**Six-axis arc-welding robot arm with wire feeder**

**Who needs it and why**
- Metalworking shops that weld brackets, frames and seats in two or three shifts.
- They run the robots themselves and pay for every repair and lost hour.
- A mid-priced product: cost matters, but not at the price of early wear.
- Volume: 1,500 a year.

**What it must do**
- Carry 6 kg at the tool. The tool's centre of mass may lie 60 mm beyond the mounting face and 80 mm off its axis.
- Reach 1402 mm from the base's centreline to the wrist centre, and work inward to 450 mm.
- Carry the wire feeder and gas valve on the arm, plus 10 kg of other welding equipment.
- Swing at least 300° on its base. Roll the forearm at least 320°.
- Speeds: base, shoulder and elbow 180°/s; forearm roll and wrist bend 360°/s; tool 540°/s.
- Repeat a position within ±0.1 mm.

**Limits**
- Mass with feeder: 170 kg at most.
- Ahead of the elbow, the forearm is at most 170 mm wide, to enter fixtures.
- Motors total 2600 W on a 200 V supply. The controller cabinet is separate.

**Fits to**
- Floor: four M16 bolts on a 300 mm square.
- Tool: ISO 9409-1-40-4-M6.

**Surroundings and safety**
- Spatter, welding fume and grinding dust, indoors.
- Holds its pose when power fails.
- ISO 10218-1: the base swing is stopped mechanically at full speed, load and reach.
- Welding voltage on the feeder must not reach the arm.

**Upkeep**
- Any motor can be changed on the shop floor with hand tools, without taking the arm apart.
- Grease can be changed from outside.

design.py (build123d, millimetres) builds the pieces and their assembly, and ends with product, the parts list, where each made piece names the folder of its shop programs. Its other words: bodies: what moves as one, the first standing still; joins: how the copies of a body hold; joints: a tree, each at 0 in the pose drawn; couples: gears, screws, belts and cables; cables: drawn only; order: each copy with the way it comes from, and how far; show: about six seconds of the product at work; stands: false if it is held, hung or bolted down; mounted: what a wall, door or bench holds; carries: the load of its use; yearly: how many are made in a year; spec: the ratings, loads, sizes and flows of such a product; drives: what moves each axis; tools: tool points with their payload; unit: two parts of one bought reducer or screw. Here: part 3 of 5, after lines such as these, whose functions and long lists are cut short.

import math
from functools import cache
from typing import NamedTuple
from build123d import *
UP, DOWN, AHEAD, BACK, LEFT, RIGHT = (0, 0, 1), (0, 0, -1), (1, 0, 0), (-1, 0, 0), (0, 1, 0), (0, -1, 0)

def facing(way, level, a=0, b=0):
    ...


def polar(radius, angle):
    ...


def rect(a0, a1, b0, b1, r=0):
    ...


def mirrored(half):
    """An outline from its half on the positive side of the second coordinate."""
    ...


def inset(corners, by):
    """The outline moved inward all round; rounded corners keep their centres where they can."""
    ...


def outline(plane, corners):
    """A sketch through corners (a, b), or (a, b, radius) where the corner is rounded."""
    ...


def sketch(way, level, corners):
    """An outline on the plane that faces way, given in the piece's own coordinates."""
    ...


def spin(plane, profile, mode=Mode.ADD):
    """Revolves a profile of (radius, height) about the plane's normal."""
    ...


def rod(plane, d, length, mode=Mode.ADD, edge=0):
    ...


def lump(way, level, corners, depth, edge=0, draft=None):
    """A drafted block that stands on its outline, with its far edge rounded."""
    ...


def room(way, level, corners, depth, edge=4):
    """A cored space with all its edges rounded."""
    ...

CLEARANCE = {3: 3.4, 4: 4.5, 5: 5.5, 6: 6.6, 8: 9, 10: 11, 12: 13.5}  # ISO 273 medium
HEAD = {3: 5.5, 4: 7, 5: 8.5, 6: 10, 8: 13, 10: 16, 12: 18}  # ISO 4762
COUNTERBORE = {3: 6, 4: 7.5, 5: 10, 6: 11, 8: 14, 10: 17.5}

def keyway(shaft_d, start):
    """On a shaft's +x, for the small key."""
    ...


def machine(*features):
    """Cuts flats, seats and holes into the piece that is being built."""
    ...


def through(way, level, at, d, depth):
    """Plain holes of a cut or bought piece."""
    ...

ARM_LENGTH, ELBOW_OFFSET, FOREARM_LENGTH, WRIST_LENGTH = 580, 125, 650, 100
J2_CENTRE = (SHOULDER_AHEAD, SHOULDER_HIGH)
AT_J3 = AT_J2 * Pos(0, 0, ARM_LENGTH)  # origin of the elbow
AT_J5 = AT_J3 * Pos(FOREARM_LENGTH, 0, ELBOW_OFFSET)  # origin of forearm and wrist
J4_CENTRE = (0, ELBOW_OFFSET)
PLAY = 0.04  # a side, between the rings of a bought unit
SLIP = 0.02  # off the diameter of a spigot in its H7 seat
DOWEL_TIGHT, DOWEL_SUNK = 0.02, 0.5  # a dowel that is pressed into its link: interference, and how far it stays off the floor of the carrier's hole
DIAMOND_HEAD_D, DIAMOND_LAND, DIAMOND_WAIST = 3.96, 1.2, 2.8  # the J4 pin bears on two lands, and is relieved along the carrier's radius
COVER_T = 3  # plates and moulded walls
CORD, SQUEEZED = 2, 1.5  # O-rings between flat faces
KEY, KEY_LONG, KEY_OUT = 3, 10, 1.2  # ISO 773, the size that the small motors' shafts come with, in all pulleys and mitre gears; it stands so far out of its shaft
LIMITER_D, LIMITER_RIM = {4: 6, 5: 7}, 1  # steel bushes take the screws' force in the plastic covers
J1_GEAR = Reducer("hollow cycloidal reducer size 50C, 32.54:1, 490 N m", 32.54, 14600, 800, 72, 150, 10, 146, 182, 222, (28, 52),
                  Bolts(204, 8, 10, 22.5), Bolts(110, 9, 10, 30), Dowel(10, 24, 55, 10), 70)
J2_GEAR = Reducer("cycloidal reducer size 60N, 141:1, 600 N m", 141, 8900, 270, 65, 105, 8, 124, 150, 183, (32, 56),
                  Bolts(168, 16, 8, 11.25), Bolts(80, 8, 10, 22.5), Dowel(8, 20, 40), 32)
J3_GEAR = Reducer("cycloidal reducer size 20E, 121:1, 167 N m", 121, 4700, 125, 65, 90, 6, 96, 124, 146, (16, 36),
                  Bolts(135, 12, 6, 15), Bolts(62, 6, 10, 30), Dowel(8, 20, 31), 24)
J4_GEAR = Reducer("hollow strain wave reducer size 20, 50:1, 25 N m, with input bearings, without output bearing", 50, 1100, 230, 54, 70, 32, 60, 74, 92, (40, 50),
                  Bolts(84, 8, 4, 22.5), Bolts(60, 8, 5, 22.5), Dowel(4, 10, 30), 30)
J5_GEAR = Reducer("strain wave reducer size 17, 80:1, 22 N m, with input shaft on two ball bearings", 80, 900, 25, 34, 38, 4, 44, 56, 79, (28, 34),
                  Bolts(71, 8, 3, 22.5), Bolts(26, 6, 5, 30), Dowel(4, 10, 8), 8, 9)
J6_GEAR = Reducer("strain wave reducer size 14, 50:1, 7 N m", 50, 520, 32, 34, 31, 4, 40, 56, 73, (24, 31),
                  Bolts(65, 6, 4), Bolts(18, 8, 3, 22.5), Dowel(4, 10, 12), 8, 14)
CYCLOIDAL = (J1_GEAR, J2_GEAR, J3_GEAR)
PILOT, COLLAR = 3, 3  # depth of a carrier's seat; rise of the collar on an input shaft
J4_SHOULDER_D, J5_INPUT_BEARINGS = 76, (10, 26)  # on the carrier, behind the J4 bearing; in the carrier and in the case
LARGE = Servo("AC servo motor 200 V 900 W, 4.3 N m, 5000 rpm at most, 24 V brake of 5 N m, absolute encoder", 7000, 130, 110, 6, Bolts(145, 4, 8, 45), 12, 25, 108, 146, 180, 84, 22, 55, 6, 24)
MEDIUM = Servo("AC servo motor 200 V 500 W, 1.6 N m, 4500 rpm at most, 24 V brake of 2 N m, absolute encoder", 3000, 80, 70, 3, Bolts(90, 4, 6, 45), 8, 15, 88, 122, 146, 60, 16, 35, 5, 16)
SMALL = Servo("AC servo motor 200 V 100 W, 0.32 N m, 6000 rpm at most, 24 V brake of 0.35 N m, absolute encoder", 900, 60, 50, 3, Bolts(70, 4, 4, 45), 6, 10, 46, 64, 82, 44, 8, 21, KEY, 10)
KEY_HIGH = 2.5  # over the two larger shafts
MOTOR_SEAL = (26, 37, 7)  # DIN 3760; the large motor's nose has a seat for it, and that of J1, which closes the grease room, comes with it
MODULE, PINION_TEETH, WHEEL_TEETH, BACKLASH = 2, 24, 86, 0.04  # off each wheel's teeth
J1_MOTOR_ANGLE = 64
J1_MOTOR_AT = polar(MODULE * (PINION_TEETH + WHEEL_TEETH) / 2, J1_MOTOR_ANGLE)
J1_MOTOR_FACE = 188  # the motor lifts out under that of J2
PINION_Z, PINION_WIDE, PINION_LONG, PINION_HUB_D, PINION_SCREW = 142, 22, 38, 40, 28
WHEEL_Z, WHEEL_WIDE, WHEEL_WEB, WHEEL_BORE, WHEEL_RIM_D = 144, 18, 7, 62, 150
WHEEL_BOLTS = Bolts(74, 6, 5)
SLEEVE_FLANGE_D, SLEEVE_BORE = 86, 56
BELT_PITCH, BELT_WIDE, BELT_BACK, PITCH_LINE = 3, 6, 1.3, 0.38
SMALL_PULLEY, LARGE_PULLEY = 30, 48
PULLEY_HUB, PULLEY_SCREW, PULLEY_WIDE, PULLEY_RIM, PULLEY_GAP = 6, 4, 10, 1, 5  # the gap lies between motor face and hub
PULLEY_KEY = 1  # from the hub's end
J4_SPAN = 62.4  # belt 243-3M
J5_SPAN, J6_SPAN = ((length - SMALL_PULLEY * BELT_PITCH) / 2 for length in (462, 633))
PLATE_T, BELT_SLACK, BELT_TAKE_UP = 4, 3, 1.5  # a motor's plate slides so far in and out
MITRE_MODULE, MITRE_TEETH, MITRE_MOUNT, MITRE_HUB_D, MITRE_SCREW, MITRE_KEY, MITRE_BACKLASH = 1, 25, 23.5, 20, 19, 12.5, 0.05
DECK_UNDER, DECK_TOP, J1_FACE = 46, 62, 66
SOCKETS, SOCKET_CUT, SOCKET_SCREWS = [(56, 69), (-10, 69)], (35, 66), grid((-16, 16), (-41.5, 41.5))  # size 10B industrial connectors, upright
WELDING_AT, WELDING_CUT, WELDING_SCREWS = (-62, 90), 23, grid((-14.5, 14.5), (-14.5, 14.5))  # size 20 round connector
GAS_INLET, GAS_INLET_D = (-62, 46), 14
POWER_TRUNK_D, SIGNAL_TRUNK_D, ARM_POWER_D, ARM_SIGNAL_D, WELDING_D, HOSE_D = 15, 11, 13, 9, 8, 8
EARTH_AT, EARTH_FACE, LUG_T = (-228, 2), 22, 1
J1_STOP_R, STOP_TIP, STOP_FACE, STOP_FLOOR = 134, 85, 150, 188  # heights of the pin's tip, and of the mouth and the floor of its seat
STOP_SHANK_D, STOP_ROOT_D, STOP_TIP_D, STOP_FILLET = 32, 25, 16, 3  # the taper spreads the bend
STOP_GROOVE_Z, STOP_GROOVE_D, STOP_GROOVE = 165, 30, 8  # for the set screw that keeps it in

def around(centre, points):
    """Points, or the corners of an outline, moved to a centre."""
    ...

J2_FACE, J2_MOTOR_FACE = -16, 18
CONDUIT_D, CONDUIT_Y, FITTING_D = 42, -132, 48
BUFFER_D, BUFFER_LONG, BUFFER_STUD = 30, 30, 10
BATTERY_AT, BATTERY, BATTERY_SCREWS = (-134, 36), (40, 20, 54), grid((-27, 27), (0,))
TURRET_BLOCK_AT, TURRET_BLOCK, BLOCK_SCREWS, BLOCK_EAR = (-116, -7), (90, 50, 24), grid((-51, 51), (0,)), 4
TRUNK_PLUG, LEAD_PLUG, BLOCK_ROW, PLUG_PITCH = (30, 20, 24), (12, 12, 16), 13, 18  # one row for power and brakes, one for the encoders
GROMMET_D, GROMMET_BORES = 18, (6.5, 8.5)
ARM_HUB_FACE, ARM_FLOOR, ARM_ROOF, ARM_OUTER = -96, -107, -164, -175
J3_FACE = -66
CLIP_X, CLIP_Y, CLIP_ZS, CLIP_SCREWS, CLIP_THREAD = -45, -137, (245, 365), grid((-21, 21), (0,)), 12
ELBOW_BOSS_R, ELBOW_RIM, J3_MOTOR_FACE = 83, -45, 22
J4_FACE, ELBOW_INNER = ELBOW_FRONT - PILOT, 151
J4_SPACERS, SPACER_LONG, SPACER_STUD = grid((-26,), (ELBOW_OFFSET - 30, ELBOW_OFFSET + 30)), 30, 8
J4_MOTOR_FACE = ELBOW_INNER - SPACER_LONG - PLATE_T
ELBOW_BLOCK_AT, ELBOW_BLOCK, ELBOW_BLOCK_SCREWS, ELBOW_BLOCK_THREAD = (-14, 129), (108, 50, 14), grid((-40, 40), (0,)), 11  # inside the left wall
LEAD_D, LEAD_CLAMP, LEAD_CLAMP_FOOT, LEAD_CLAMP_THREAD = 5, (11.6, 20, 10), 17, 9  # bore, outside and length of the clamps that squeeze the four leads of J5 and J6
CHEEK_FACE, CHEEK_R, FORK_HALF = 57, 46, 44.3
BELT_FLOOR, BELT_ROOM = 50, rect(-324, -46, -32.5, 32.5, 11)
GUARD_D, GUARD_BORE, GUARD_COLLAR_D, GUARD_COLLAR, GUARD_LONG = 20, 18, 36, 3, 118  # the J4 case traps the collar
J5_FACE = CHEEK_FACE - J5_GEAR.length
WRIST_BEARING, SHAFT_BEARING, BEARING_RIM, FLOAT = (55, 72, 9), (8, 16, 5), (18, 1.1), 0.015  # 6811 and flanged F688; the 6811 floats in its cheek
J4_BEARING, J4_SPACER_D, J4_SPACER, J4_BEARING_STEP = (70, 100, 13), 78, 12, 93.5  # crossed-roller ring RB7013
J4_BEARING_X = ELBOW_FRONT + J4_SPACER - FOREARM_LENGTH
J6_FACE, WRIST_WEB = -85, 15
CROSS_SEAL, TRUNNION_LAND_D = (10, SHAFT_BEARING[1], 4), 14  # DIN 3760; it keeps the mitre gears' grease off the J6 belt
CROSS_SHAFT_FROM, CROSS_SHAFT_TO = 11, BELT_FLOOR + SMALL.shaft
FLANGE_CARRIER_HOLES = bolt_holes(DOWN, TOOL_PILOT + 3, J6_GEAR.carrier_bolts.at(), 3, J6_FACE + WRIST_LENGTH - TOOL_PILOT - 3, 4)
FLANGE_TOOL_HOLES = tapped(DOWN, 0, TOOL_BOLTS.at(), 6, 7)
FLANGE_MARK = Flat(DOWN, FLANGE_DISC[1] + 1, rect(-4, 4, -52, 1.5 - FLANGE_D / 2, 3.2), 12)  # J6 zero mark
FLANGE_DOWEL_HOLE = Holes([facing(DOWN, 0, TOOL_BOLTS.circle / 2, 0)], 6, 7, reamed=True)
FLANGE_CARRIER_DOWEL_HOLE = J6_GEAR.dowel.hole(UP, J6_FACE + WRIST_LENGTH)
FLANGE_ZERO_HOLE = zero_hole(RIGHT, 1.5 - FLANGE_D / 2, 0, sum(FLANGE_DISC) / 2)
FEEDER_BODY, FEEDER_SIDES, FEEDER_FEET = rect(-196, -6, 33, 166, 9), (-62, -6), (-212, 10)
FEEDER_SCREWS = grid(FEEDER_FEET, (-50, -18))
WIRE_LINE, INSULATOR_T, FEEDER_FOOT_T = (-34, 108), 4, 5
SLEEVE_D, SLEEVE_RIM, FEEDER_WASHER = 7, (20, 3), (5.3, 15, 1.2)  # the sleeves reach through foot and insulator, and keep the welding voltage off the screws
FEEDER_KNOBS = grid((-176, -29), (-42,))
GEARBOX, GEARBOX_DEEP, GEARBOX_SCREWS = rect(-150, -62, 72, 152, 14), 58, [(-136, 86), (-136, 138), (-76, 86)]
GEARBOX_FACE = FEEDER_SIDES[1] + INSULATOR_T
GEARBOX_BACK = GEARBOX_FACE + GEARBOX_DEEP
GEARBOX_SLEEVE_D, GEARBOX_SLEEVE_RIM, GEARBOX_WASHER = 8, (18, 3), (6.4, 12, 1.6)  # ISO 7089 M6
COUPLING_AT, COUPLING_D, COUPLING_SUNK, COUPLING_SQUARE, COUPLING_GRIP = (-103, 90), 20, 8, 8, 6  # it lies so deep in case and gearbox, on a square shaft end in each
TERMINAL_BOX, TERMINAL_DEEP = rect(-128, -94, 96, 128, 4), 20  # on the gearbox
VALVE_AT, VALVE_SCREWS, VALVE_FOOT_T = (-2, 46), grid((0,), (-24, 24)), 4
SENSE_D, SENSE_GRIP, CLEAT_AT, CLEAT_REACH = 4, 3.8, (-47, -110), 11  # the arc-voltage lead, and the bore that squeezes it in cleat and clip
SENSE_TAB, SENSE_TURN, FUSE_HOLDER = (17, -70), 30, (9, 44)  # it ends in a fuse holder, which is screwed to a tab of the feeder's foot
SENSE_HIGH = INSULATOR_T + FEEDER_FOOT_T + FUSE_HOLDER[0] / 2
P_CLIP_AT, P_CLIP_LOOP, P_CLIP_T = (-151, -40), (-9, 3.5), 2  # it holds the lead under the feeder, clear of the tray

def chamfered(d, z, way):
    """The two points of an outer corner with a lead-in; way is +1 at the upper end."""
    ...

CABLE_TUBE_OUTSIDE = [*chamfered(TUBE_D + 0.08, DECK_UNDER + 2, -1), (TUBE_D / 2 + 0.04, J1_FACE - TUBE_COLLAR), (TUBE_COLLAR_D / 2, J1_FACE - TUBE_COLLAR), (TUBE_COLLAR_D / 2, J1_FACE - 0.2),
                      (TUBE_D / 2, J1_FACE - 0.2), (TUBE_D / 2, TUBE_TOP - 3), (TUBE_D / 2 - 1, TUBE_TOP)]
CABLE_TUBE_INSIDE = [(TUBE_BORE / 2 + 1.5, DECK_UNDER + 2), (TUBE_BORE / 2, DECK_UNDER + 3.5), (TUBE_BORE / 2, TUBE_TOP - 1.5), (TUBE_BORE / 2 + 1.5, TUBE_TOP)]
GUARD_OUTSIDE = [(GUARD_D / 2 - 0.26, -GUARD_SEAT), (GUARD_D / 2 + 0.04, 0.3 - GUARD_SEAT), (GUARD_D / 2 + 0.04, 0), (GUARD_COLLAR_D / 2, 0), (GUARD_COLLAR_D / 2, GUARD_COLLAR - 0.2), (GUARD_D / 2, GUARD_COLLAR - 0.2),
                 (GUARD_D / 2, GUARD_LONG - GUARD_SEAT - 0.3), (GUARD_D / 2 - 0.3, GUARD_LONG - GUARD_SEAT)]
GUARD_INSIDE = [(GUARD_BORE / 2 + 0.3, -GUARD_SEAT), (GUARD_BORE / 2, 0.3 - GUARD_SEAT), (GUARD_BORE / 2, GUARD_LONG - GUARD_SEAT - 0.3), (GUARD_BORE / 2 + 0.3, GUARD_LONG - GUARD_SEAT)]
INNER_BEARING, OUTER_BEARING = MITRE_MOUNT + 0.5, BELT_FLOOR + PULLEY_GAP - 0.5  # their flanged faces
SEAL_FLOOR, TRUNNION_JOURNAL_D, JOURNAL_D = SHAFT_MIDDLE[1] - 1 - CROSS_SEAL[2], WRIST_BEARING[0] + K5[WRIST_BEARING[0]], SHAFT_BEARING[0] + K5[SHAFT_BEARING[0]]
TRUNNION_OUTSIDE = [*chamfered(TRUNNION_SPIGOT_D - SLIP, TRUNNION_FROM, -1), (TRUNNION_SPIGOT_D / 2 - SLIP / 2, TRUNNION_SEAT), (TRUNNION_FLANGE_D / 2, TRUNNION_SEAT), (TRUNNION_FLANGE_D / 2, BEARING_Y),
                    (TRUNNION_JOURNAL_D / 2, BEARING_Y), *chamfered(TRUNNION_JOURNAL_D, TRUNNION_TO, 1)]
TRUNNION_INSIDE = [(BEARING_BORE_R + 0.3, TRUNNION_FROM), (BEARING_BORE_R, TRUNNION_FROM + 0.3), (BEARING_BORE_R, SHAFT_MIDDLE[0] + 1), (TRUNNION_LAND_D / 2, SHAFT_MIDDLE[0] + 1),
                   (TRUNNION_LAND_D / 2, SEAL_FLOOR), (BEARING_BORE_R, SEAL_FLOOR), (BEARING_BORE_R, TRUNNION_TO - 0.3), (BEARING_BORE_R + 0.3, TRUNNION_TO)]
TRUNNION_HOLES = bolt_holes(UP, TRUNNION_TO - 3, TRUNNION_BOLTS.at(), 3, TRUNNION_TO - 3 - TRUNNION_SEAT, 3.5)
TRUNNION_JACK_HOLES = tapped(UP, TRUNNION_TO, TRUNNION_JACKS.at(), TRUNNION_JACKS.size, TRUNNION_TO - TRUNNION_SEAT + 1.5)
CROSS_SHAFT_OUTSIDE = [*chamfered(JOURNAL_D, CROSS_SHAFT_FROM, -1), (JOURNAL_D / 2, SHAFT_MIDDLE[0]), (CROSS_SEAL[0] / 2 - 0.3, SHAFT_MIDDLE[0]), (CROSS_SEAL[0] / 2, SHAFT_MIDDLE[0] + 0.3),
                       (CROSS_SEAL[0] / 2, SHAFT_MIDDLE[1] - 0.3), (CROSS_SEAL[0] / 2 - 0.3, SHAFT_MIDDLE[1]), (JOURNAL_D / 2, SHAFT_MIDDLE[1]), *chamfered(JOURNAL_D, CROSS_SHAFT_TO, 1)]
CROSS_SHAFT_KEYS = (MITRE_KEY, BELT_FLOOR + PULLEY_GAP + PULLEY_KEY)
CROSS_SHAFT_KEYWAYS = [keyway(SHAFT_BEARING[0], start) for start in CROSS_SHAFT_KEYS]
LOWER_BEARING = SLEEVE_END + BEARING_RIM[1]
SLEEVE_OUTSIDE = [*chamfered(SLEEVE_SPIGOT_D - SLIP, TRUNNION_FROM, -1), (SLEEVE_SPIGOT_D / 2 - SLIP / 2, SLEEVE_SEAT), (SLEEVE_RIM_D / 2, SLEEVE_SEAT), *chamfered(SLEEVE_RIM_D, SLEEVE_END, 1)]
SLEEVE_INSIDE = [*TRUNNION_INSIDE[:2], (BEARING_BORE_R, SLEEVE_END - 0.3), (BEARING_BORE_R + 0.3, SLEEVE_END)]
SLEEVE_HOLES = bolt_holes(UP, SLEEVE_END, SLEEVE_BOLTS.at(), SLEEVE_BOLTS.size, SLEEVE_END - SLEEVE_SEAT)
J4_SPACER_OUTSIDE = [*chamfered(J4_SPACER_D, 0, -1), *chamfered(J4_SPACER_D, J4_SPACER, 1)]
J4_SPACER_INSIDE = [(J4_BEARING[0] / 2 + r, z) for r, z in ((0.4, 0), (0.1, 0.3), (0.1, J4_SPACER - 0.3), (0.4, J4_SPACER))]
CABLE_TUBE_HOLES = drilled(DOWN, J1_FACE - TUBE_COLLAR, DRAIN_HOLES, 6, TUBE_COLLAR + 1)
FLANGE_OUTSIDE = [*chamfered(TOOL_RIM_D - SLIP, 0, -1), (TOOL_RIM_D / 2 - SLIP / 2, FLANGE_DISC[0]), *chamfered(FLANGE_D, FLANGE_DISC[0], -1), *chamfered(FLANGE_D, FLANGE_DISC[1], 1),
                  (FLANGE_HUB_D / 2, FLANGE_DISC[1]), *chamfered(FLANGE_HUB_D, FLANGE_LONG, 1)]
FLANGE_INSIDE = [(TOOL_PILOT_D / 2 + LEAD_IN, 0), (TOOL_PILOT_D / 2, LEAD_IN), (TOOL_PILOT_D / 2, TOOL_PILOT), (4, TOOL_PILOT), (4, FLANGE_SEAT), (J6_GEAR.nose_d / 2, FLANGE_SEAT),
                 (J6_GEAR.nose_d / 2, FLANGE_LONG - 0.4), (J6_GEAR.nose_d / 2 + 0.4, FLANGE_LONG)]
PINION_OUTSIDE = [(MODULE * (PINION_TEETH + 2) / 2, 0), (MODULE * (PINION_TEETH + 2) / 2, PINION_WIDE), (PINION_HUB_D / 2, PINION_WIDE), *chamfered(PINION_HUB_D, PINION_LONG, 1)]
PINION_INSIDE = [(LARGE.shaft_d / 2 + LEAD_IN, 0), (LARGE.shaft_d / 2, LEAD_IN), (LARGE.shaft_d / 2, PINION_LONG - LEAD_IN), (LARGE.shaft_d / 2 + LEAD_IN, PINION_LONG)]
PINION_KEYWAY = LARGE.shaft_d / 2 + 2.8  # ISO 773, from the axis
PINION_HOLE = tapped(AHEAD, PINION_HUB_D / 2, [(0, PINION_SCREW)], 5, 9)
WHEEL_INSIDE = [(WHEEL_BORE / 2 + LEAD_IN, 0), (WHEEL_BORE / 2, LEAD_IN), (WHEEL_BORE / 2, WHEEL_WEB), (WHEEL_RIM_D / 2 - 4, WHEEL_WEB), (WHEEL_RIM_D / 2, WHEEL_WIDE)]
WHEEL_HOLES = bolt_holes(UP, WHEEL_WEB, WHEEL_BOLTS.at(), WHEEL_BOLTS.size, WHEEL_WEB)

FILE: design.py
STOP_PIN_TAPER = [*chamfered(STOP_TIP_D, STOP_TIP, -1), (STOP_ROOT_D / 2, STOP_FACE, STOP_FILLET), ((STOP_SHANK_D - SLIP) / 2, STOP_FACE)]
STOP_PIN_SHANK = [STOP_PIN_TAPER[-1], *chamfered(STOP_SHANK_D - SLIP, STOP_FLOOR, 1)]
STOP_PIN_GROOVE = rect(STOP_GROOVE_D / 2, STOP_SHANK_D / 2 + 1, STOP_GROOVE_Z - STOP_GROOVE / 2, STOP_GROOVE_Z + STOP_GROOVE / 2)


def make_stop_pin():
    with BuildPart() as pin:
        spin(Plane.XY, [(0, STOP_TIP), *STOP_PIN_TAPER, *STOP_PIN_SHANK[1:], (0, STOP_FLOOR)])
        spin(Plane.XY, STOP_PIN_GROOVE, Mode.SUBTRACT)
    return pin.part


def make_cable_tube():
    with BuildPart() as tube:
        spin(Plane.XY, CABLE_TUBE_OUTSIDE + CABLE_TUBE_INSIDE[::-1])
        machine(CABLE_TUBE_HOLES)
    return tube.part


def make_guard_tube():
    with BuildPart() as tube:
        spin(Plane.XY, GUARD_OUTSIDE + GUARD_INSIDE[::-1])
    return tube.part


def make_trunnion():
    with BuildPart() as trunnion:
        spin(Plane.XY, TRUNNION_OUTSIDE + TRUNNION_INSIDE[::-1])
        machine(TRUNNION_HOLES, TRUNNION_JACK_HOLES)
    return trunnion.part


def make_bearing_sleeve():
    with BuildPart() as sleeve:
        spin(Plane.XY, SLEEVE_OUTSIDE + SLEEVE_INSIDE[::-1])
        machine(SLEEVE_HOLES)
    return sleeve.part


def make_bearing_spacer():
    with BuildPart() as spacer:
        spin(Plane.XY, J4_SPACER_OUTSIDE + J4_SPACER_INSIDE[::-1])
    return spacer.part


def make_cross_shaft():
    with BuildPart() as shaft:
        spin(Plane.XY, [(0, CROSS_SHAFT_FROM), *CROSS_SHAFT_OUTSIDE, (0, CROSS_SHAFT_TO)])
        machine(*CROSS_SHAFT_KEYWAYS)
    return shaft.part


def make_tool_flange():
    with BuildPart() as flange:
        spin(Plane.XY, FLANGE_OUTSIDE + FLANGE_INSIDE[::-1])
        machine(FLANGE_CARRIER_HOLES, FLANGE_TOOL_HOLES, FLANGE_DOWEL_HOLE, FLANGE_MARK, FLANGE_CARRIER_DOWEL_HOLE, FLANGE_ZERO_HOLE)
    return flange.part


def tooth_angle(teeth, module, radius, backlash):
    """Half the angle, in degrees, of a 20 degree involute tooth at a radius."""
    pressure, pitch_r = math.radians(20), module * teeth / 2
    there = math.acos(min(pitch_r * math.cos(pressure) / radius, 1))
    return math.degrees((math.pi * module / 2 - backlash) / (2 * pitch_r) + math.tan(pressure) - pressure - math.tan(there) + there)


def toothed(plane, teeth, flank):
    """A wheel's outline with a tooth on +x. flank: (radius, half angle) from root to tip."""
    with BuildSketch(plane) as wheel:
        with BuildLine():
            for k in range(teeth):
                rising, falling, following = ([polar(r, 360 * n / teeth + side * a) for r, a in flank] for n, side in ((k, -1), (k, 1), (k + 1, -1)))
                for points in (rising, falling):
                    if len(points) > 3:
                        Line(*points[:2])
                    ThreePointArc(*points[-3:])
                Line(rising[-1], falling[-1])
                Line(falling[0], following[0])
        make_face()
    return wheel.sketch


def spur(teeth):
    pitch_r = MODULE * teeth / 2
    root, base = pitch_r - 1.25 * MODULE, pitch_r * math.cos(math.radians(20))
    return toothed(Plane.XY, teeth, [(r, tooth_angle(teeth, MODULE, r, BACKLASH)) for r in [root, *([base + 0.15] if base > root else []), pitch_r, pitch_r + MODULE]])


def make_j1_pinion():
    with BuildPart() as pinion:
        extrude(spur(PINION_TEETH), PINION_WIDE)
        spin(Plane.XY, [(0, PINION_WIDE), *PINION_OUTSIDE[2:], (0, PINION_LONG)])
        spin(Plane.XY, [(0, 0), *PINION_INSIDE, (0, PINION_LONG)], Mode.SUBTRACT)
        extrude(sketch(UP, 0, rect(0, PINION_KEYWAY, -LARGE.key / 2, LARGE.key / 2)), PINION_LONG, mode=Mode.SUBTRACT)
        machine(PINION_HOLE)
    return pinion.part


def make_j1_centre_gear():
    with BuildPart() as wheel:
        extrude(spur(WHEEL_TEETH), WHEEL_WIDE)
        spin(Plane.XY, [(0, 0), *WHEEL_INSIDE, (0, WHEEL_WIDE)], Mode.SUBTRACT)
        machine(WHEEL_HOLES)
    return wheel.part


# ---------------------------------------------------------------- Bought units, to their catalogue sizes

def race(d, z0, z1, gap):
    """The stepped seam along which one ring of a unit runs in the other; gap is positive for the outer ring."""
    r, a, b = d / 2 + gap, z0 + (z1 - z0) * 0.4, z0 + (z1 - z0) * 0.7
    return [(r, z0), (r, a + gap), (r - 2, a + gap), (r - 2, b - gap), (r, b - gap), (r, z1)]


def o_ring_place(unit):
    """Bore and height of the O-ring in the case's spigot, where it is squeezed by a fifth."""
    return unit.body_d - 1.6 * CORD, unit.flange[1] + 4.5


def middle(unit):
    """Where the carrier ends inside the case."""
    return (unit.nose + unit.length) / 2


def make_case(unit):
    (low, high), end, body, bore, floor = unit.flange, unit.length, (unit.body_d - SLIP) / 2, unit.input_d / 2 + PLAY, middle(unit) + PLAY
    ring_d, level = o_ring_place(unit)
    groove = [(body, level - 1.4), (ring_d / 2, level - 1.4), (ring_d / 2, level + 1.4), (body, level + 1.4)] if unit in CYCLOIDAL else []
    spigot = [(body, high), *groove, *chamfered(2 * body, end, 1)] if end > high else []
    seat_r, seat_floor = SHAFT_BEARING[1] / 2 + PLAY, J5_INPUT_BEARINGS[1] - PLAY
    mouths = {J5_GEAR: [(11, end), (11, end - 3), (seat_r, end - 3), (seat_r, seat_floor), (bore, seat_floor)], J6_GEAR: [(bore + COLLAR, end)]}
    step = [] if unit is J6_GEAR else [(bore, floor + COLLAR), (bore + COLLAR, floor + COLLAR)]
    with BuildPart() as case:
        spin(Plane.XY, [*chamfered(2 * body, unit.nose, -1), (body, low), (unit.flange_d / 2, low), (unit.flange_d / 2, high), *spigot, *mouths.get(unit, [(bore, end)]),
                        *step, (bore + COLLAR, floor), *race(unit.race_d, unit.nose, floor, PLAY)[::-1]])
        size = unit.case_bolts.size
        through(UP, high, unit.case_bolts.at(), size if unit is J2_GEAR else CLEARANCE[size], high - low)
        if unit is J5_GEAR:
            through(UP, high, unit.case_bolts.at(), COUNTERBORE[size], size)
    return case.part


def carrier_thread(unit):
    return 1.5 * unit.carrier_bolts.size + 3


def make_carrier(unit):
    bore, top = unit.input_d / 2 + PLAY, middle(unit)
    foot = [(bore, unit.bore_from), (0, unit.bore_from), (0, 0)] if unit.bore_from else [(bore, 0)]
    with BuildPart() as carrier:
        spin(Plane.XY, [*chamfered(unit.nose_d - SLIP, 0, -1), (unit.nose_d / 2 - SLIP / 2, unit.nose - 0.2), (unit.race_d / 2 - PLAY, unit.nose - 0.2),
                        *race(unit.race_d, unit.nose, top + PLAY, -PLAY)[1:-1], (unit.race_d / 2 - PLAY, top), (bore + COLLAR, top), (bore + COLLAR, top - COLLAR - PLAY), (bore, top - COLLAR - PLAY), *foot])
        if unit is J4_GEAR:
            spin(Plane.XY, rect(unit.race_d / 2 - 1, J4_SHOULDER_D / 2, PILOT + J4_SPACER + J4_BEARING[2], unit.nose - 0.4))
        if unit is J5_GEAR:
            rod(facing(UP, J5_INPUT_BEARINGS[0] - PLAY), SHAFT_BEARING[1] + 2 * PLAY, SHAFT_BEARING[2] + 2 * PLAY, Mode.SUBTRACT)
        through(DOWN, 0, unit.carrier_bolts.at(), unit.carrier_bolts.size, carrier_thread(unit))
        through(DOWN, 0, [polar(unit.dowel.radius, unit.dowel.angle)], unit.dowel.d, unit.dowel.length / 2)
    return carrier.part


def make_dowel(dowel):
    r, lead = dowel.d / 2, dowel.d / 10
    with BuildPart() as pin:
        spin(Plane.XY, [(0, 0), (r - lead, 0), (r, lead), (r, dowel.length - lead), (r - lead, dowel.length), (0, dowel.length)])
    return pin.part


def make_diamond_pin(dowel=J4_GEAR.dowel):
    """The round shank below, the head above; its lands face along y."""
    shank, r, head, lead = dowel.length / 2, dowel.d / 2, DIAMOND_HEAD_D / 2, dowel.d / 10
    land = math.sqrt(head ** 2 - (DIAMOND_LAND / 2) ** 2)
    with BuildPart() as pin:
        spin(Plane.XY, [(0, 0), (r - lead, 0), (r, lead), (r, shank), (head, shank), (head, dowel.length - lead), (head - lead, dowel.length), (0, dowel.length)])
        for side in (1, -1):
            relief = mirrored([(DIAMOND_WAIST / 2, 0), (DIAMOND_LAND / 2, land), (DIAMOND_LAND / 2, dowel.d), (dowel.d, dowel.d)])
            extrude(sketch(UP, shank, [(side * x, y) for x, y in relief]), shank, dir=UP, mode=Mode.SUBTRACT)
    return pin.part


def make_key(shaft_d=SHAFT_BEARING[0], start=0):
    """As it lies in a shaft along z."""
    with BuildPart() as key:
        extrude(sketch(AHEAD, shaft_d / 2 + KEY_OUT - KEY, rect(-KEY / 2, KEY / 2, start, start + KEY_LONG, KEY / 2)), KEY, dir=AHEAD)
    return key.part


def hub_keyway(bore, z0, z1):
    extrude(sketch(UP, z0, rect(0, bore / 2 + KEY_OUT + 0.2, -(KEY + SLIP) / 2, (KEY + SLIP) / 2)), z1 - z0, mode=Mode.SUBTRACT)


def input_profile(unit, z0, z1):
    r, low, high = (JOURNAL_D if unit is J6_GEAR else unit.input_d - SLIP) / 2, middle(unit) - COLLAR, middle(unit) + COLLAR
    return [(r - 0.4, z0), (r, z0 + 0.4), (r, low), (r + COLLAR, low), (r + COLLAR, high), (r, high), (r, z1 - 0.4), (r - 0.4, z1)]


SLEEVE_TOP = WHEEL_Z - J1_FACE
J4_INPUT_END = ELBOW_INNER - SPACER_LONG - PLATE_T + PULLEY_GAP - J4_FACE
INPUT_ENDS = {J5_GEAR: BELT_FLOOR + SMALL.shaft - J5_FACE, J6_GEAR: -CROSS_SHAFT_FROM - J6_FACE}


def make_j1_sleeve():
    with BuildPart() as sleeve:
        spin(Plane.XY, [(SLEEVE_BORE / 2, 20), *input_profile(J1_GEAR, 20, SLEEVE_TOP)[:-2], (J1_GEAR.input_d / 2 - SLIP / 2, J1_GEAR.length + 0.5), (SLEEVE_FLANGE_D / 2, J1_GEAR.length + 0.5),
                        (SLEEVE_FLANGE_D / 2, SLEEVE_TOP), (WHEEL_BORE / 2 - SLIP / 2, SLEEVE_TOP), *chamfered(WHEEL_BORE - SLIP, SLEEVE_TOP + 6, 1), (SLEEVE_BORE / 2, SLEEVE_TOP + 6)])
        through(UP, SLEEVE_TOP, WHEEL_BOLTS.at(), WHEEL_BOLTS.size, 5.5)
    return sleeve.part


def make_j4_input():
    with BuildPart() as shaft:
        spin(Plane.XY, [(GUARD_D / 2 + 0.5, J4_INPUT_END), *input_profile(J4_GEAR, J4_INPUT_END, J4_GEAR.length - 2), (GUARD_D / 2 + 0.5, J4_GEAR.length - 2)])
        add(make_key(J4_GEAR.input_d, J4_INPUT_END + PULLEY_KEY))
    return shaft.part


def make_wrist_input(unit):
    end = INPUT_ENDS[unit]
    with BuildPart() as shaft:
        spin(Plane.XY, [(0, unit.bore_from + 1), *input_profile(unit, unit.bore_from + 1, end), (0, end)])
        if unit is J5_GEAR:
            add(make_key(unit.input_d, end - PULLEY_HUB - PULLEY_WIDE + PULLEY_KEY))
        else:
            rod(facing(UP, middle(unit)), CROSS_SEAL[0], -J6_FACE - LOWER_BEARING - middle(unit))  # the lower bearing's shoulder
            machine(keyway(unit.input_d, -J6_FACE - MITRE_KEY - KEY_LONG))
    return shaft.part


INPUT_GEAR_FROM, INPUT_GEAR_WEB = 8, 20  # from the motor's face; beyond its shaft


def make_input_gear(unit, motor):
    """Bored and keyed to the motor's shaft, from the motor's face."""
    end = motor.shaft + INPUT_GEAR_WEB
    with BuildPart() as gear:
        spin(Plane.XY, [(motor.shaft_d / 2, INPUT_GEAR_FROM), (unit.input_d / 2, INPUT_GEAR_FROM), (unit.input_d / 2, end - 2), (unit.input_d / 2 - 1, end), (CLEARANCE[5] / 2, end),
                        (CLEARANCE[5] / 2, motor.shaft), (motor.shaft_d / 2, motor.shaft)])
        extrude(sketch(UP, INPUT_GEAR_FROM, rect(0, motor.shaft_d / 2 + KEY_HIGH + 0.2, -motor.key / 2, motor.key / 2)), motor.shaft - INPUT_GEAR_FROM, mode=Mode.SUBTRACT)
    return gear.part


def frame_outline(motor):
    """Square, with a notch for the screw in each corner."""
    half, step, corners = motor.frame / 2, motor.frame / 2 - motor.notch, []
    for turn in range(4):
        for a, b, r in ((half, step, 1.5), (step, step, motor.notch / 3), (step, half, 1.5)):
            corners.append((*polar(math.hypot(a, b), math.degrees(math.atan2(b, a)) + 90 * turn), r))
    return corners


def rotor_profile(motor, gap):
    journal, core = motor.shaft_d / 2 + 2 + gap, motor.frame * 0.24 + 8 * gap
    return [(journal, -motor.brake + 2), (journal, -motor.stator + 6 - gap), (core, -motor.stator + 6 - gap), (core, -motor.flange - 6 + gap), (journal, -motor.flange - 6 + gap), (journal, motor.pilot)]


def make_stator(motor):
    half = motor.frame / 2
    with BuildPart() as stator:
        extrude(sketch(DOWN, 0, rect(-half, half, -half, half, motor.notch / 2.5)), motor.flange, dir=DOWN)
        extrude(sketch(DOWN, -motor.flange, frame_outline(motor)), motor.stator - motor.flange, dir=DOWN)
        spin(Plane.XY, [(0, 0), (motor.pilot_d / 2 - SLIP / 2, 0), *chamfered(motor.pilot_d - SLIP, motor.pilot, 1), (0, motor.pilot)])
        spin(Plane.XY, [(0, 2 - motor.brake), *rotor_profile(motor, PLAY), (0, motor.pilot)], Mode.SUBTRACT)
        through(UP, 0, motor.bolts.at(), CLEARANCE[motor.bolts.size], motor.flange)
        if motor is LARGE:
            through(UP, motor.pilot, [(0, 0)], *MOTOR_SEAL[1:])
    return stator.part


def make_rotor(motor):
    r, disc = (motor.shaft_d - SLIP) / 2, (motor.stator + motor.brake) / 2
    with BuildPart() as rotor:
        spin(Plane.XY, [(0, 2 - motor.brake), *rotor_profile(motor, 0), (r, motor.pilot), (r, motor.shaft - 0.5), (r - 0.5, motor.shaft), (0, motor.shaft)])
        rod(facing(UP, -disc - 2), motor.frame * 0.6, 4)  # brake disc
        rod(facing(DOWN, 2 - motor.brake), 6, 8)
        rod(facing(DOWN, -motor.brake - 6), motor.encoder_d * 0.6, 1.5)  # code disc
        if motor is not SMALL:
            extrude(sketch(AHEAD, r - 2, rect(-motor.key / 2 + SLIP, motor.key / 2 - SLIP, 14, motor.shaft - 3, motor.key / 2 - 0.1)), 2 + KEY_HIGH, dir=AHEAD)
            through(UP, motor.shaft, [(0, 0)], 5, 14)
        else:
            add(make_key(motor.shaft_d, PULLEY_GAP + PULLEY_KEY))
    return rotor.part


def make_brake(motor):
    disc = (motor.stator + motor.brake) / 2
    with BuildPart() as brake:
        extrude(sketch(DOWN, -motor.stator, inset(frame_outline(motor), 0.6)), motor.brake - motor.stator, dir=DOWN)
        rod(facing(DOWN, -motor.stator), motor.shaft_d + 6, motor.brake - motor.stator, Mode.SUBTRACT)
        rod(facing(UP, -disc - 2.2), motor.frame * 0.6 + 2, 4.4, Mode.SUBTRACT)
    return brake.part


def plug_places(motor):
    """Centres of the power and the encoder plug."""
    cap = -(motor.brake + motor.encoder) / 2
    if motor is SMALL:
        return (motor.encoder_d / 2 + 2.5, 0, cap), (-motor.encoder_d / 2 - 2.5, 0, cap)
    return (motor.frame / 2 + motor.plug / 2 - 0.6, 0, -(motor.stator + motor.brake) / 2), (motor.encoder_d / 2 + motor.plug / 2 - 2, 0, cap)


def make_encoder(motor):
    with BuildPart() as cap:
        rod(facing(DOWN, -motor.brake), motor.encoder_d, motor.encoder - motor.brake, edge=3)
        rod(facing(DOWN, -motor.brake), motor.encoder_d * 0.7, 11, Mode.SUBTRACT)
        for x, y, z in plug_places(motor)[motor is not SMALL:]:
            half = motor.plug / 2
            add(room(UP, z - half, rect(x - half, x + half, -half, half, 2), motor.plug, 1))
    return cap.part


def make_power_plug(motor):
    x, _, z = plug_places(motor)[0]
    with BuildPart() as plug:
        add(lump(AHEAD, x - motor.plug / 2, rect(-motor.plug / 2, motor.plug / 2, z - motor.plug / 2, z + motor.plug / 2, 4), motor.plug, 2, 0))
    return plug.part


def pulley_r(teeth):
    return teeth * BELT_PITCH / (2 * math.pi) - PITCH_LINE


def pulley_hub(teeth):
    return 10 if teeth == SMALL_PULLEY else 20


def make_pulley(teeth, bore):
    r = pulley_r(teeth)
    with BuildPart() as pulley:
        with BuildSketch(Plane.XY.offset(PULLEY_HUB + PULLEY_RIM)):
            Circle(r)
            with PolarLocations(r - 0.3, teeth):
                Circle(0.95, mode=Mode.SUBTRACT)
        extrude(amount=PULLEY_WIDE - 2 * PULLEY_RIM)
        spin(Plane.XY, [(0, -0.5 * (bore < 10)), (bore / 2 + 1.2, -0.5 * (bore < 10)), (bore / 2 + 1.3, 0), (pulley_hub(teeth), 0), (pulley_hub(teeth), PULLEY_HUB), (r + 2, PULLEY_HUB),
                        (r + 2, PULLEY_HUB + PULLEY_RIM), (0, PULLEY_HUB + PULLEY_RIM)])
        rod(facing(DOWN, PULLEY_HUB + PULLEY_WIDE), 2 * r + 4, PULLEY_RIM)
        rod(facing(UP, -1), bore, 20, Mode.SUBTRACT)
        hub_keyway(bore, -1, 20)
        rod(facing(AHEAD, 0, 0, PULLEY_SCREW), 3, 22, Mode.SUBTRACT)
    return pulley.part


def make_belt(span, first, second):
    """From the first pulley, at the origin, to the second on +x."""
    # Its teeth are left off
    with BuildPart() as belt:
        with BuildSketch():
            for grown, mode in ((BELT_BACK, Mode.ADD), (0.01, Mode.SUBTRACT)):
                r1, r2 = pulley_r(first) + grown, pulley_r(second) + grown
                angle = math.degrees(math.acos((r1 - r2) / span))
                (a, b), (c, d) = polar(r1, angle), polar(r2, angle)
                with BuildLine():
                    ThreePointArc((a, b), (-r1, 0), (a, -b))
                    Line((a, -b), (span + c, -d))
                    ThreePointArc((span + c, -d), (span + r2, 0), (span + c, d))
                    Line((span + c, d), (a, b))
                make_face(mode=mode)
        extrude(amount=BELT_WIDE / 2, both=True)
    return belt.part


def make_mitre_gear():
    """Straight teeth, with the apex at the origin and the hub toward +z."""
    pitch_r, slant = MITRE_MODULE * MITRE_TEETH / 2, math.sqrt(0.5)
    back = lambda height: (pitch_r + height * slant, pitch_r - height * slant)  # on the back cone, over the pitch circle
    heights, toe = (-1.25 * MITRE_MODULE, 0, MITRE_MODULE), 0.72
    flank = [(back(h)[0] / back(h)[1], tooth_angle(MITRE_TEETH / slant, MITRE_MODULE, pitch_r / slant + h, MITRE_BACKLASH) / slant) for h in heights]
    (tip_r, tip_z), (heel_r, heel_z) = back(0.95), back(-2)
    with BuildPart() as gear:
        loft([toothed(Plane.XY.offset(z), MITRE_TEETH, [(r * z, a) for r, a in flank]) for z in (8, 14.5)], ruled=True)
        spin(Plane.XY, [(0, heel_z * toe), (heel_r * toe, heel_z * toe), (tip_r * toe, tip_z * toe), (tip_r, tip_z), (heel_r, heel_z), (0, heel_z)], Mode.INTERSECT)
        spin(Plane.XY, [(0, heel_z), (MITRE_HUB_D / 2, heel_z), (MITRE_HUB_D / 2, MITRE_MOUNT), (5.3, MITRE_MOUNT), (5.2, MITRE_MOUNT + 0.5), (0, MITRE_MOUNT + 0.5)])
        rod(facing(UP, 0), SHAFT_BEARING[0], 30, Mode.SUBTRACT)
        hub_keyway(SHAFT_BEARING[0], 0, 30)
        rod(facing(AHEAD, 0, 0, MITRE_SCREW), 4, 12, Mode.SUBTRACT)
    return gear.part


def make_bearing_ring(sizes, outer):
    bore, outside, wide = sizes
    split_d = bore + (outside - bore) * 0.32
    with BuildPart() as ring_:
        seam = [(split_d / 2 + r, z) for r, z in ((0, 0), (0, wide * 0.3), (0.6, wide * 0.5), (0, wide * 0.7), (0, wide))]
        if outer:
            foot = [(BEARING_RIM[0] / 2, 0), (BEARING_RIM[0] / 2, BEARING_RIM[1]), (outside / 2, BEARING_RIM[1])] if sizes is SHAFT_BEARING else [(outside / 2 - 0.3, 0), (outside / 2, 0.3)]
            spin(Plane.XY, [*foot, (outside / 2, wide - 0.3), (outside / 2 - 0.3, wide), *[(r + PLAY, z) for r, z in seam[::-1]]])
        else:
            spin(Plane.XY, [(bore / 2, 0), *seam, (bore / 2, wide)])
    return ring_.part


def make_lip_seal(sizes):
    """Its open side, on z = 0, faces the grease."""
    shaft, bore, wide = sizes
    t = min(1.5, (bore - shaft) / 10)
    return make_sleeve([(bore / 2, wide), (bore / 2, 0), (bore / 2 - t, 0), (bore / 2 - t, wide - t), (shaft / 2 + 1.3 * t, wide - t), (shaft / 2 + 1.2 * t, 1), (shaft / 2, 1.5), (shaft / 2, 2.5),
                        (shaft / 2 + 0.7 * t, wide)])


def make_o_ring(bore):
    with BuildPart() as seal:
        Torus((bore + CORD) / 2, CORD / 2)
    return seal.part


def make_sleeve(profile):
    """A washer or bush, from its section."""
    with BuildPart() as sleeve:
        spin(Plane.XY, profile)
    return sleeve.part


def make_washer(bore, d, thickness):
    return make_sleeve(rect(bore / 2, d / 2, 0, thickness))


def make_limiter(size):
    """It stands on the casting, and its rim lies on the cover."""
    bore, r = CLEARANCE[size] / 2, LIMITER_D[size] / 2
    return make_sleeve([(bore, 0), (r, 0), (r, COVER_T), (size, COVER_T), (size, COVER_T + LIMITER_RIM), (bore, COVER_T + LIMITER_RIM)])


def make_buffer():
    with BuildPart() as buffer:
        rod(Plane.XY, BUFFER_D, BUFFER_LONG, edge=3)
        rod(facing(DOWN, 0), 8, BUFFER_STUD)
    return buffer.part


def make_screw(size, length, button=False):
    """ISO 4762 or ISO 7380."""
    head, high = (1.9 * size, 0.55 * size) if button else (HEAD[size], size)
    crown = [(head / 2, high * 0.15), (head * 0.45, high * 0.45), (head * 0.2, high)] if button else [(head / 2, high * 0.9), (head / 2 - size / 10, high)]
    with BuildPart() as screw:
        spin(Plane.XY, [(0, -length), (size / 2 - 0.45, -length), (size / 2, 0.45 - length), (size / 2, 0), (head / 2, 0), *crown, (0, high)])
        with BuildSketch(Plane.XY.offset(high)):
            RegularPolygon(size * (0.3 if button else 0.4), 6, major_radius=False)
        extrude(amount=-high * 0.55, mode=Mode.SUBTRACT)
    return screw.part


def make_set_screw(size, length):
    """ISO 4026."""
    with BuildPart() as screw:
        spin(Plane.XY, [(0, -length), (size / 2 - 0.4, -length), (size / 2, 0.4 - length), (size / 2, 0), (0, 0)])
        with BuildSketch():
            RegularPolygon(size / 4, 6, major_radius=False)
        extrude(amount=-min(size / 2, length / 2), mode=Mode.SUBTRACT)
    return screw.part


def make_lock_nut():
    """ISO 7040, M5."""
    with BuildPart() as nut:
        with BuildSketch():
            RegularPolygon(4, 6, major_radius=False)
        extrude(amount=4.7)
        rod(Plane.XY, 7.5, 6.2, edge=0.8)
        rod(Plane.XY, 5, 6.2, Mode.SUBTRACT)
    return nut.part


def make_lug():
    """A ring terminal with its barrel toward -x."""
    with BuildPart() as lug:
        rod(Plane.XY, 12, LUG_T)
        extrude(sketch(UP, 0, rect(-14, 0, -2.5, 2.5)), LUG_T)
        rod(facing(BACK, -11, 0, 3), 6, 10)
        rod(Plane.XY, CLEARANCE[6], LUG_T, Mode.SUBTRACT)
    return lug.part


def make_spacer():
    with BuildPart() as spacer:
        with BuildSketch():
            RegularPolygon(4, 6, major_radius=False)
        extrude(amount=SPACER_LONG)
        rod(facing(DOWN, 0), 5, SPACER_STUD)
        through(UP, SPACER_LONG, [(0, 0)], 5, 12)
    return spacer.part


def make_bush(outside, bore, grip, barb):
    """A grommet or conduit fitting, with its rim on z = 0 and its barb behind the wall."""
    r = outside / 2
    return make_sleeve([(bore / 2, 2), (r + 2, 2, 1), (r + 2, 0), (r, 0), (r, -grip), (r + barb, -grip), (r - 0.6, -grip - 2.5), (bore / 2, -grip - 2.5)])


def make_grommet(bore):
    """Slit, so that it closes round a lead that has its plugs on."""
    with BuildPart() as grommet:
        add(make_bush(GROMMET_D, bore, 7, 2))
        extrude(sketch(UP, -10, rect(0, GROMMET_D, -0.1, 0.1)), 13, mode=Mode.SUBTRACT)
    return grommet.part


def make_conduit_clip():
    """Round the conduit at the origin, with its foot toward -y."""
    foot = ARM_ROOF - CLIP_Y
    with BuildPart() as clip:
        rod(facing(UP, -8), CONDUIT_D + 5, 16)
        extrude(sketch(UP, -7, rect(-27, 27, foot, foot + CLIP_THREAD + 3, 2)), 14)
        rod(facing(UP, -8), CONDUIT_D + 0.6, 16, Mode.SUBTRACT)
        through(RIGHT, foot, CLIP_SCREWS, 5, CLIP_THREAD)
    return clip.part

def make_lead_clamp():
    """Round the leads at the origin, with its foot toward -y; the lining is flared at both ends."""
    bore, outside, half = (size / 2 for size in LEAD_CLAMP)
    with BuildPart() as clamp:
        rod(facing(UP, -half), 2 * outside, 2 * half)
        extrude(sketch(UP, -half, rect(-6, 6, -LEAD_CLAMP_FOOT, 0, 1)), 2 * half)
        spin(Plane.XY, [(0, -half), (bore + 1.2, -half), (bore, 2.5 - half), (bore, half - 2.5), (bore + 1.2, half), (0, half)], Mode.SUBTRACT)
        through(RIGHT, -LEAD_CLAMP_FOOT, [(0, 0)], 5, LEAD_CLAMP_THREAD)
    return clamp.part


def make_socket():
    """Bulkhead housing on z = 0, with its insert, its two levers, and the frame behind it that clamps the cable."""
    with BuildPart() as socket:
        extrude(sketch(UP, 0, rect(-21.5, 21.5, -46.5, 46.5, 4)), 4)
        extrude(sketch(UP, 4, rect(-21, 21, -36, 36, 5)), 24)
        for end in (1, -1):
            rod(facing(AHEAD, -28.5, 20 * end, 16), 7, 57)  # pivot
            rod(facing(AHEAD, -28.5, 54 * end, 20), 7, 57)  # grip
            for side in (-27.5, 25):
                extrude(sketch(AHEAD, side, [(14 * end, 10, 3), (59 * end, 15, 3), (59 * end, 25, 3), (14 * end, 24, 3)]), 2.5, dir=AHEAD)
        extrude(sketch(UP, 11, rect(-17, 17, -32, 32, 3)), 17, mode=Mode.SUBTRACT)
        extrude(sketch(DOWN, 0, rect(-16, 16, -31, 31, 3)), 16, dir=DOWN)
        extrude(sketch(AHEAD, -5, [(-30, -16), (-12, -34), (12, -34), (30, -16), (27, -16), (15, -28), (-15, -28), (-27, -16)]), 10, dir=AHEAD)
        rod(facing(DOWN, -28), POWER_TRUNK_D + 7, 6)
        rod(facing(DOWN, -28), POWER_TRUNK_D + 0.2, 6, Mode.SUBTRACT)
        through(UP, 4, SOCKET_SCREWS, CLEARANCE[4], 4)
    return socket.part


def make_welding_socket():
    """Square flange on z = 0, with a bayonet barrel before it and a cable clamp behind it."""
    with BuildPart() as socket:
        extrude(sketch(UP, 0, rect(-19, 19, -19, 19, 4)), 4)
        spin(Plane.XY, [(0, -16), (7, -16), (7, -10), (11, -8), (11, 0), (14, 0), (14, 22), (12, 22), (12, 10), (0, 10)])
        through(UP, 4, WELDING_SCREWS, CLEARANCE[4], 4)
    return socket.part


def make_gas_union():
    with BuildPart() as union:
        with BuildSketch():
            RegularPolygon(9.5, 6, major_radius=False)
        extrude(amount=6)
        rod(facing(UP, -16), GAS_INLET_D, 34, edge=1)
        rod(facing(UP, -16), 5, 34, Mode.SUBTRACT)
    return union.part


def make_union_nut():
    with BuildPart() as nut:
        with BuildSketch():
            RegularPolygon(9.5, 6, major_radius=False)
            Circle(GAS_INLET_D / 2, mode=Mode.SUBTRACT)
        extrude(amount=5)
    return nut.part


def block_body(size, ears=()):
    """A box on z = 0, with an ear for each of two screws on the x axis."""
    long, wide, high = size
    add(lump(UP, 0, rect(-long / 2, long / 2, -wide / 2, wide / 2, 3), high, 0.6, 0))
    if ears:
        extrude(sketch(UP, 0, rect(ears[0][0] - 5, ears[1][0] + 5, -6, 6, 4)), BLOCK_EAR)
        through(UP, BLOCK_EAR, ears, CLEARANCE[4], BLOCK_EAR)


def make_battery():
    with BuildPart() as battery:
        block_body(BATTERY, BATTERY_SCREWS)
    return battery.part


def block_row(size, side, leads):
    """Place and plug of each socket in one row: the trunk's at the +x end, and then the leads'."""
    first = size[0] / 2 - 17
    return [(facing(UP, size[2], first, side * BLOCK_ROW), TRUNK_PLUG), *((facing(UP, size[2], first - 26 - k * PLUG_PITCH, side * BLOCK_ROW), LEAD_PLUG) for k in range(leads))]


TURRET_POWER, TURRET_SIGNAL = ([*block_row(TURRET_BLOCK, side, leads), (facing(RIGHT, -TURRET_BLOCK[1] / 2, -20 * side, TURRET_BLOCK[2] / 2), TRUNK_PLUG)] for side, leads in ((-1, 2), (1, 3)))
ELBOW_POWER, ELBOW_SIGNAL = (block_row(ELBOW_BLOCK, side, 4) for side in (1, -1))


def plug_in(sockets):
    """Keyed sockets with their latching plugs in; a trunk's plug ends in a cable clamp."""
    for place, (long, wide, high) in sockets:
        clamp = 6 if high == TRUNK_PLUG[2] else 0
        extrude(outline(place, rect(-long / 2 - 1, long / 2 + 1, -wide / 2 - 1, wide / 2 + 1, 2.5)), 6, dir=place.z_dir)
        extrude(outline(place, rect(-long / 2, long / 2, -wide / 2, wide / 2, 2)), high - clamp, dir=place.z_dir)
        extrude(outline(place, rect(-long / 2 - 2, 0, -2, 2)), 11, dir=place.z_dir)  # key and latch
        if clamp:
            rod(place, wide - 1, high, edge=1)


def make_junction_block():
    with BuildPart() as block:
        block_body(TURRET_BLOCK, BLOCK_SCREWS)
        plug_in(TURRET_POWER + TURRET_SIGNAL)
    return block.part


def make_elbow_block():
    with BuildPart() as block:
        block_body(ELBOW_BLOCK)
        plug_in(ELBOW_POWER + ELBOW_SIGNAL)
        through(DOWN, 0, ELBOW_BLOCK_SCREWS, 4, ELBOW_BLOCK_THREAD)
    return block.part


FEEDER_TAPS = [(6, UP, FEEDER_BODY[2][1], FEEDER_KNOBS, 14), (6, LEFT, FEEDER_SIDES[1], GEARBOX_SCREWS, 16), (10, BACK, FEEDER_BODY[0][0], [WIRE_LINE], 14),
               (10, AHEAD, FEEDER_BODY[1][0], [WIRE_LINE], 14), (4, DOWN, FEEDER_BODY[0][1], [P_CLIP_AT], 8), (4, UP, INSULATOR_T + FEEDER_FOOT_T, [SENSE_TAB], FEEDER_FOOT_T)]
SLEEVE_LONG = FEEDER_FOOT_T + INSULATOR_T - 0.2
GEARBOX_SLEEVE_LONG = GEARBOX_DEEP + INSULATOR_T - 0.2


def shoulder_bush(screw, d, long, rim):
    bore = screw / 2 + 0.1
    return [(bore, rim[1]), (rim[0] / 2, rim[1]), (rim[0] / 2, 0), (d / 2, 0), (d / 2, -long), (bore, -long)]


FEEDER_SLEEVE, GEARBOX_SLEEVE = shoulder_bush(5, SLEEVE_D, SLEEVE_LONG, SLEEVE_RIM), shoulder_bush(6, GEARBOX_SLEEVE_D, GEARBOX_SLEEVE_LONG, GEARBOX_SLEEVE_RIM)


def shaft_end(way, level):
    """A square end, sunk in the room for the coupling."""
    half = COUPLING_SQUARE / 2
    through(way, level, [COUPLING_AT], COUPLING_D + 4, COUPLING_SUNK)
    extrude(sketch(way, level - way[1] * COUPLING_SUNK, around(COUPLING_AT, rect(-half, half, -half, half))), COUPLING_GRIP, dir=way)


def make_coupling():
    half, long = (COUPLING_SQUARE + SLIP) / 2, 2 * COUPLING_SUNK + INSULATOR_T
    with BuildPart() as coupling:
        spin(Plane.XY, [(0, 0), *chamfered(COUPLING_D, 0, -1), *chamfered(COUPLING_D, long, 1), (0, long)])
        for way, level in ((UP, 0), (DOWN, long)):
            extrude(sketch(way, level, rect(-half, half, -half, half)), COUPLING_GRIP + 0.5, dir=way, mode=Mode.SUBTRACT)
    return coupling.part


def make_feeder_case():
    under, (right, left) = INSULATOR_T, FEEDER_SIDES
    with BuildPart() as feeder:
        add(room(LEFT, right, FEEDER_BODY, left - right, 7))
        for foot, way in zip(FEEDER_FEET, (1, -1)):
            extrude(sketch(LEFT, right + 1, [(foot - 14 * way, under), (foot + 16 * way, under), (foot + 16 * way, 31), (foot + 42 * way, 31), (foot + 42 * way, 36), (foot + 11 * way, 36),
                                             (foot + 11 * way, under + FEEDER_FOOT_T), (foot - 14 * way, under + FEEDER_FOOT_T)]), left - right - 2, dir=LEFT)
        through(UP, under + FEEDER_FOOT_T, FEEDER_SCREWS, SLEEVE_D + 0.2, FEEDER_FOOT_T)
        extrude(sketch(UP, under, around(SENSE_TAB, [(-7, -7, 7), (7, -7, 7), (7, 10), (-7, 10)])), FEEDER_FOOT_T)
        for size, way, level, points, depth in FEEDER_TAPS:
            through(way, level, points, size, depth)
        shaft_end(LEFT, left)
    return feeder.part


def make_feeder_knob():
    with BuildPart() as knob:
        rod(Plane.XY, 24, 35, edge=1.5)
        rod(facing(DOWN, 0), 6, 12)
    return knob.part


def make_feeder_guide(d, length):
    with BuildPart() as guide:
        rod(Plane.XY, d, length, edge=3)
        rod(facing(DOWN, 0), 10, 12)
        rod(facing(UP, -12), 3, length + 12, Mode.SUBTRACT)
        rod(facing(DOWN, length), 12, 4, Mode.SUBTRACT)
    return guide.part


FEED_MOTOR = Plane((-105, 32, 113), LEFT, (math.cos(math.radians(15)), 0, math.sin(math.radians(15))))


def make_feeder_motor():
    with BuildPart() as motor:
        add(room(LEFT, GEARBOX_FACE, GEARBOX, GEARBOX_DEEP, 4))  # worm gearbox
        add(lump(LEFT, GEARBOX_BACK, TERMINAL_BOX, TERMINAL_DEEP, 2, 0))
        spin(FEED_MOTOR, [(0, 20), (31, 20), (33, 60), (33, 132, 3), (29, 133), (29, 148, 6), (0, 148)])
        with Locations(FEED_MOTOR.location * Pos(0, 29, 136)):
            Box(18, 12, 22)  # encoder terminal
        through(LEFT, GEARBOX_BACK, GEARBOX_SCREWS, GEARBOX_SLEEVE_D + 0.2, GEARBOX_DEEP)
        shaft_end(RIGHT, GEARBOX_FACE)
    return motor.part


def make_gas_valve():
    with BuildPart() as valve:
        extrude(sketch(UP, 0, rect(-8, 8, -30, 30, 3)), VALVE_FOOT_T)
        extrude(sketch(UP, 0, rect(-18, 18, -17, 17, 1.5)), 38)
        rod(facing(UP, 38), 36, 29, edge=1.5)
        through(UP, VALVE_FOOT_T, VALVE_SCREWS, CLEARANCE[5], VALVE_FOOT_T)
    return valve.part


def make_cleat():
    with BuildPart() as cleat:
        extrude(sketch(AHEAD, -9, [(-18, 0), (18, 0), (18, 22, 3), (-18, 22, 3)]), 18, dir=AHEAD)
        rod(facing(AHEAD, -9, CLEAT_REACH, SENSE_HIGH), SENSE_GRIP, 18, Mode.SUBTRACT)
        through(UP, 22, [(0, 0)], CLEARANCE[5], 22)
        through(UP, 22, [(0, 0)], COUNTERBORE[5], 5)
    return cleat.part


def make_p_clip():
    """Its tongue lies on z = 0, with the loop toward -x."""
    with BuildPart() as clip:
        extrude(sketch(UP, 0, [(P_CLIP_LOOP[0], -4.5), (4.5, -4.5, 4), (4.5, 4.5, 4), (P_CLIP_LOOP[0], 4.5)]), P_CLIP_T)
        rod(facing(LEFT, -4.5, *P_CLIP_LOOP), 2 * P_CLIP_LOOP[1] - 0.2, 9)
        rod(facing(LEFT, -4.5, *P_CLIP_LOOP), SENSE_GRIP, 9, Mode.SUBTRACT)
        through(UP, P_CLIP_T, [(0, 0)], CLEARANCE[4], P_CLIP_T)
    return clip.part


def make_fuse_holder():
    """Its ring tongue lies on z = 0, with the barrel toward -x."""
    d, long = FUSE_HOLDER
    with BuildPart() as holder:
        rod(Plane.XY, 9, LUG_T)
        extrude(sketch(UP, 0, rect(-12, 0, -2, 2)), LUG_T)
        rod(facing(BACK, -8, 0, d / 2), d - 0.2, long - 8, edge=1.5)
        rod(Plane.XY, CLEARANCE[4], LUG_T, Mode.SUBTRACT)
    return holder.part


# ---------------------------------------------------------------- Places

def at(frame, way, level, a=0, b=0, turn=0):
    """A place in a link's frame, looking along way and turned about it."""
    return frame * facing(way, level, a, b).location * Rot(0, 0, turn)


def each(frame, way, level, points):
    return [at(frame, way, level, *p) for p in points]


def over(frame, holes, lift=0):
    return [frame * place.offset(lift).location for place in holes.places]


WORLD = Location()
PINION_TURN = J1_MOTOR_ANGLE + 180 + 180 / PINION_TEETH  # a gap faces the centre gear
GEARS = {"J1": J1_GEAR, "J2": J2_GEAR, "J3": J3_GEAR, "J4": J4_GEAR, "J5": J5_GEAR, "J6": J6_GEAR}
MOTORS = {"J1": LARGE, "J2": LARGE, "J3": MEDIUM, "J4": SMALL, "J5": SMALL, "J6": SMALL}
MOTOR_ON = {"J1": "turret", "J2": "turret", "J3": "elbow", "J4": "elbow", "J5": "forearm", "J6": "forearm"}
GEAR_AT = {"J1": at(WORLD, UP, J1_FACE), "J2": at(WORLD, RIGHT, J2_FACE, *J2_CENTRE), "J3": at(AT_J3, LEFT, J3_FACE),
           "J4": at(AT_J3, AHEAD, J4_FACE, *J4_CENTRE), "J5": at(AT_J5, LEFT, J5_FACE), "J6": at(AT_J5, UP, J6_FACE)}
CASE_AT = {**GEAR_AT, "J1": GEAR_AT["J1"] * Rot(0, 0, J1_MOTOR_ANGLE)}
MOTOR_AT = {"J1": at(WORLD, DOWN, J1_MOTOR_FACE, *J1_MOTOR_AT, -90), "J2": at(WORLD, RIGHT, J2_MOTOR_FACE, *J2_CENTRE, -90), "J3": at(AT_J3, RIGHT, J3_MOTOR_FACE, turn=90),
            "J4": at(AT_J3, AHEAD, J4_MOTOR_FACE, -J4_SPAN, ELBOW_OFFSET), "J5": at(AT_J5, LEFT, BELT_FLOOR, -J5_SPAN, turn=90), "J6": at(AT_J5, RIGHT, -BELT_FLOOR, -J6_SPAN, turn=90)}
J1_ROTOR_AT = at(WORLD, DOWN, J1_MOTOR_FACE, *J1_MOTOR_AT, -PINION_TURN)
PINION_AT = at(WORLD, UP, PINION_Z, *J1_MOTOR_AT, PINION_TURN)
WHEEL_AT = at(WORLD, UP, WHEEL_Z, turn=J1_MOTOR_ANGLE)
PLATE_AT = {"J4": MOTOR_AT["J4"], "J5": MOTOR_AT["J5"] * Rot(0, 0, -90), "J6": MOTOR_AT["J6"] * Rot(0, 0, -90)}
ON_J5_RIGHT = at(AT_J5, RIGHT, 0)
CROSS_SHAFT_AT, J6_MITRE_AT = at(AT_J5, RIGHT, 0, turn=90), at(AT_J5, DOWN, 0, turn=90)
J6_INPUT_AT = GEAR_AT["J6"] * Rot(0, 0, -90)
MOTOR_PULLEY_AT = {joint: MOTOR_AT[joint] * Pos(0, 0, PULLEY_GAP) for joint in PLATE_AT}
J4_PULLEY_AT = GEAR_AT["J4"] * Pos(0, 0, J4_INPUT_END)
WRIST_PULLEY_AT = [at(AT_J5, LEFT, BELT_FLOOR + PULLEY_GAP), CROSS_SHAFT_AT * Pos(0, 0, BELT_FLOOR + PULLEY_GAP)]
BELT_AT = {joint: place * Pos(0, 0, PULLEY_GAP + PULLEY_HUB + PULLEY_WIDE / 2) for joint, place in PLATE_AT.items()}
BELT_COVER_AT = [AT_J5 * Pos(0, -CHEEK_FACE, 0), AT_J5 * Rot(180, 0, 0) * Pos(0, -CHEEK_FACE, 0)]
SHAFT_BEARING_AT = [at(AT_J5, way, -level) for way, level in ((RIGHT, INNER_BEARING), (LEFT, OUTER_BEARING), (DOWN, INNER_BEARING), (UP, LOWER_BEARING))]
KEY_AT = [*(CROSS_SHAFT_AT * Pos(0, 0, start) for start in CROSS_SHAFT_KEYS), J6_MITRE_AT * Pos(0, 0, MITRE_KEY)]
SLEEVE_AT, J4_BEARING_AT = at(AT_J5, DOWN, 0), at(AT_J5, AHEAD, J4_BEARING_X)
DOWEL_LINKS = {"J4": "Elbow-1", "J5": "Wrist-1"}  # no anvil reaches the back of these two carriers
DOWEL_AT = {joint: GEAR_AT[joint] * Pos(*polar(unit.dowel.radius, unit.dowel.angle), -unit.dowel.length / 2 - DOWEL_SUNK * (joint in DOWEL_LINKS)) for joint, unit in GEARS.items()}
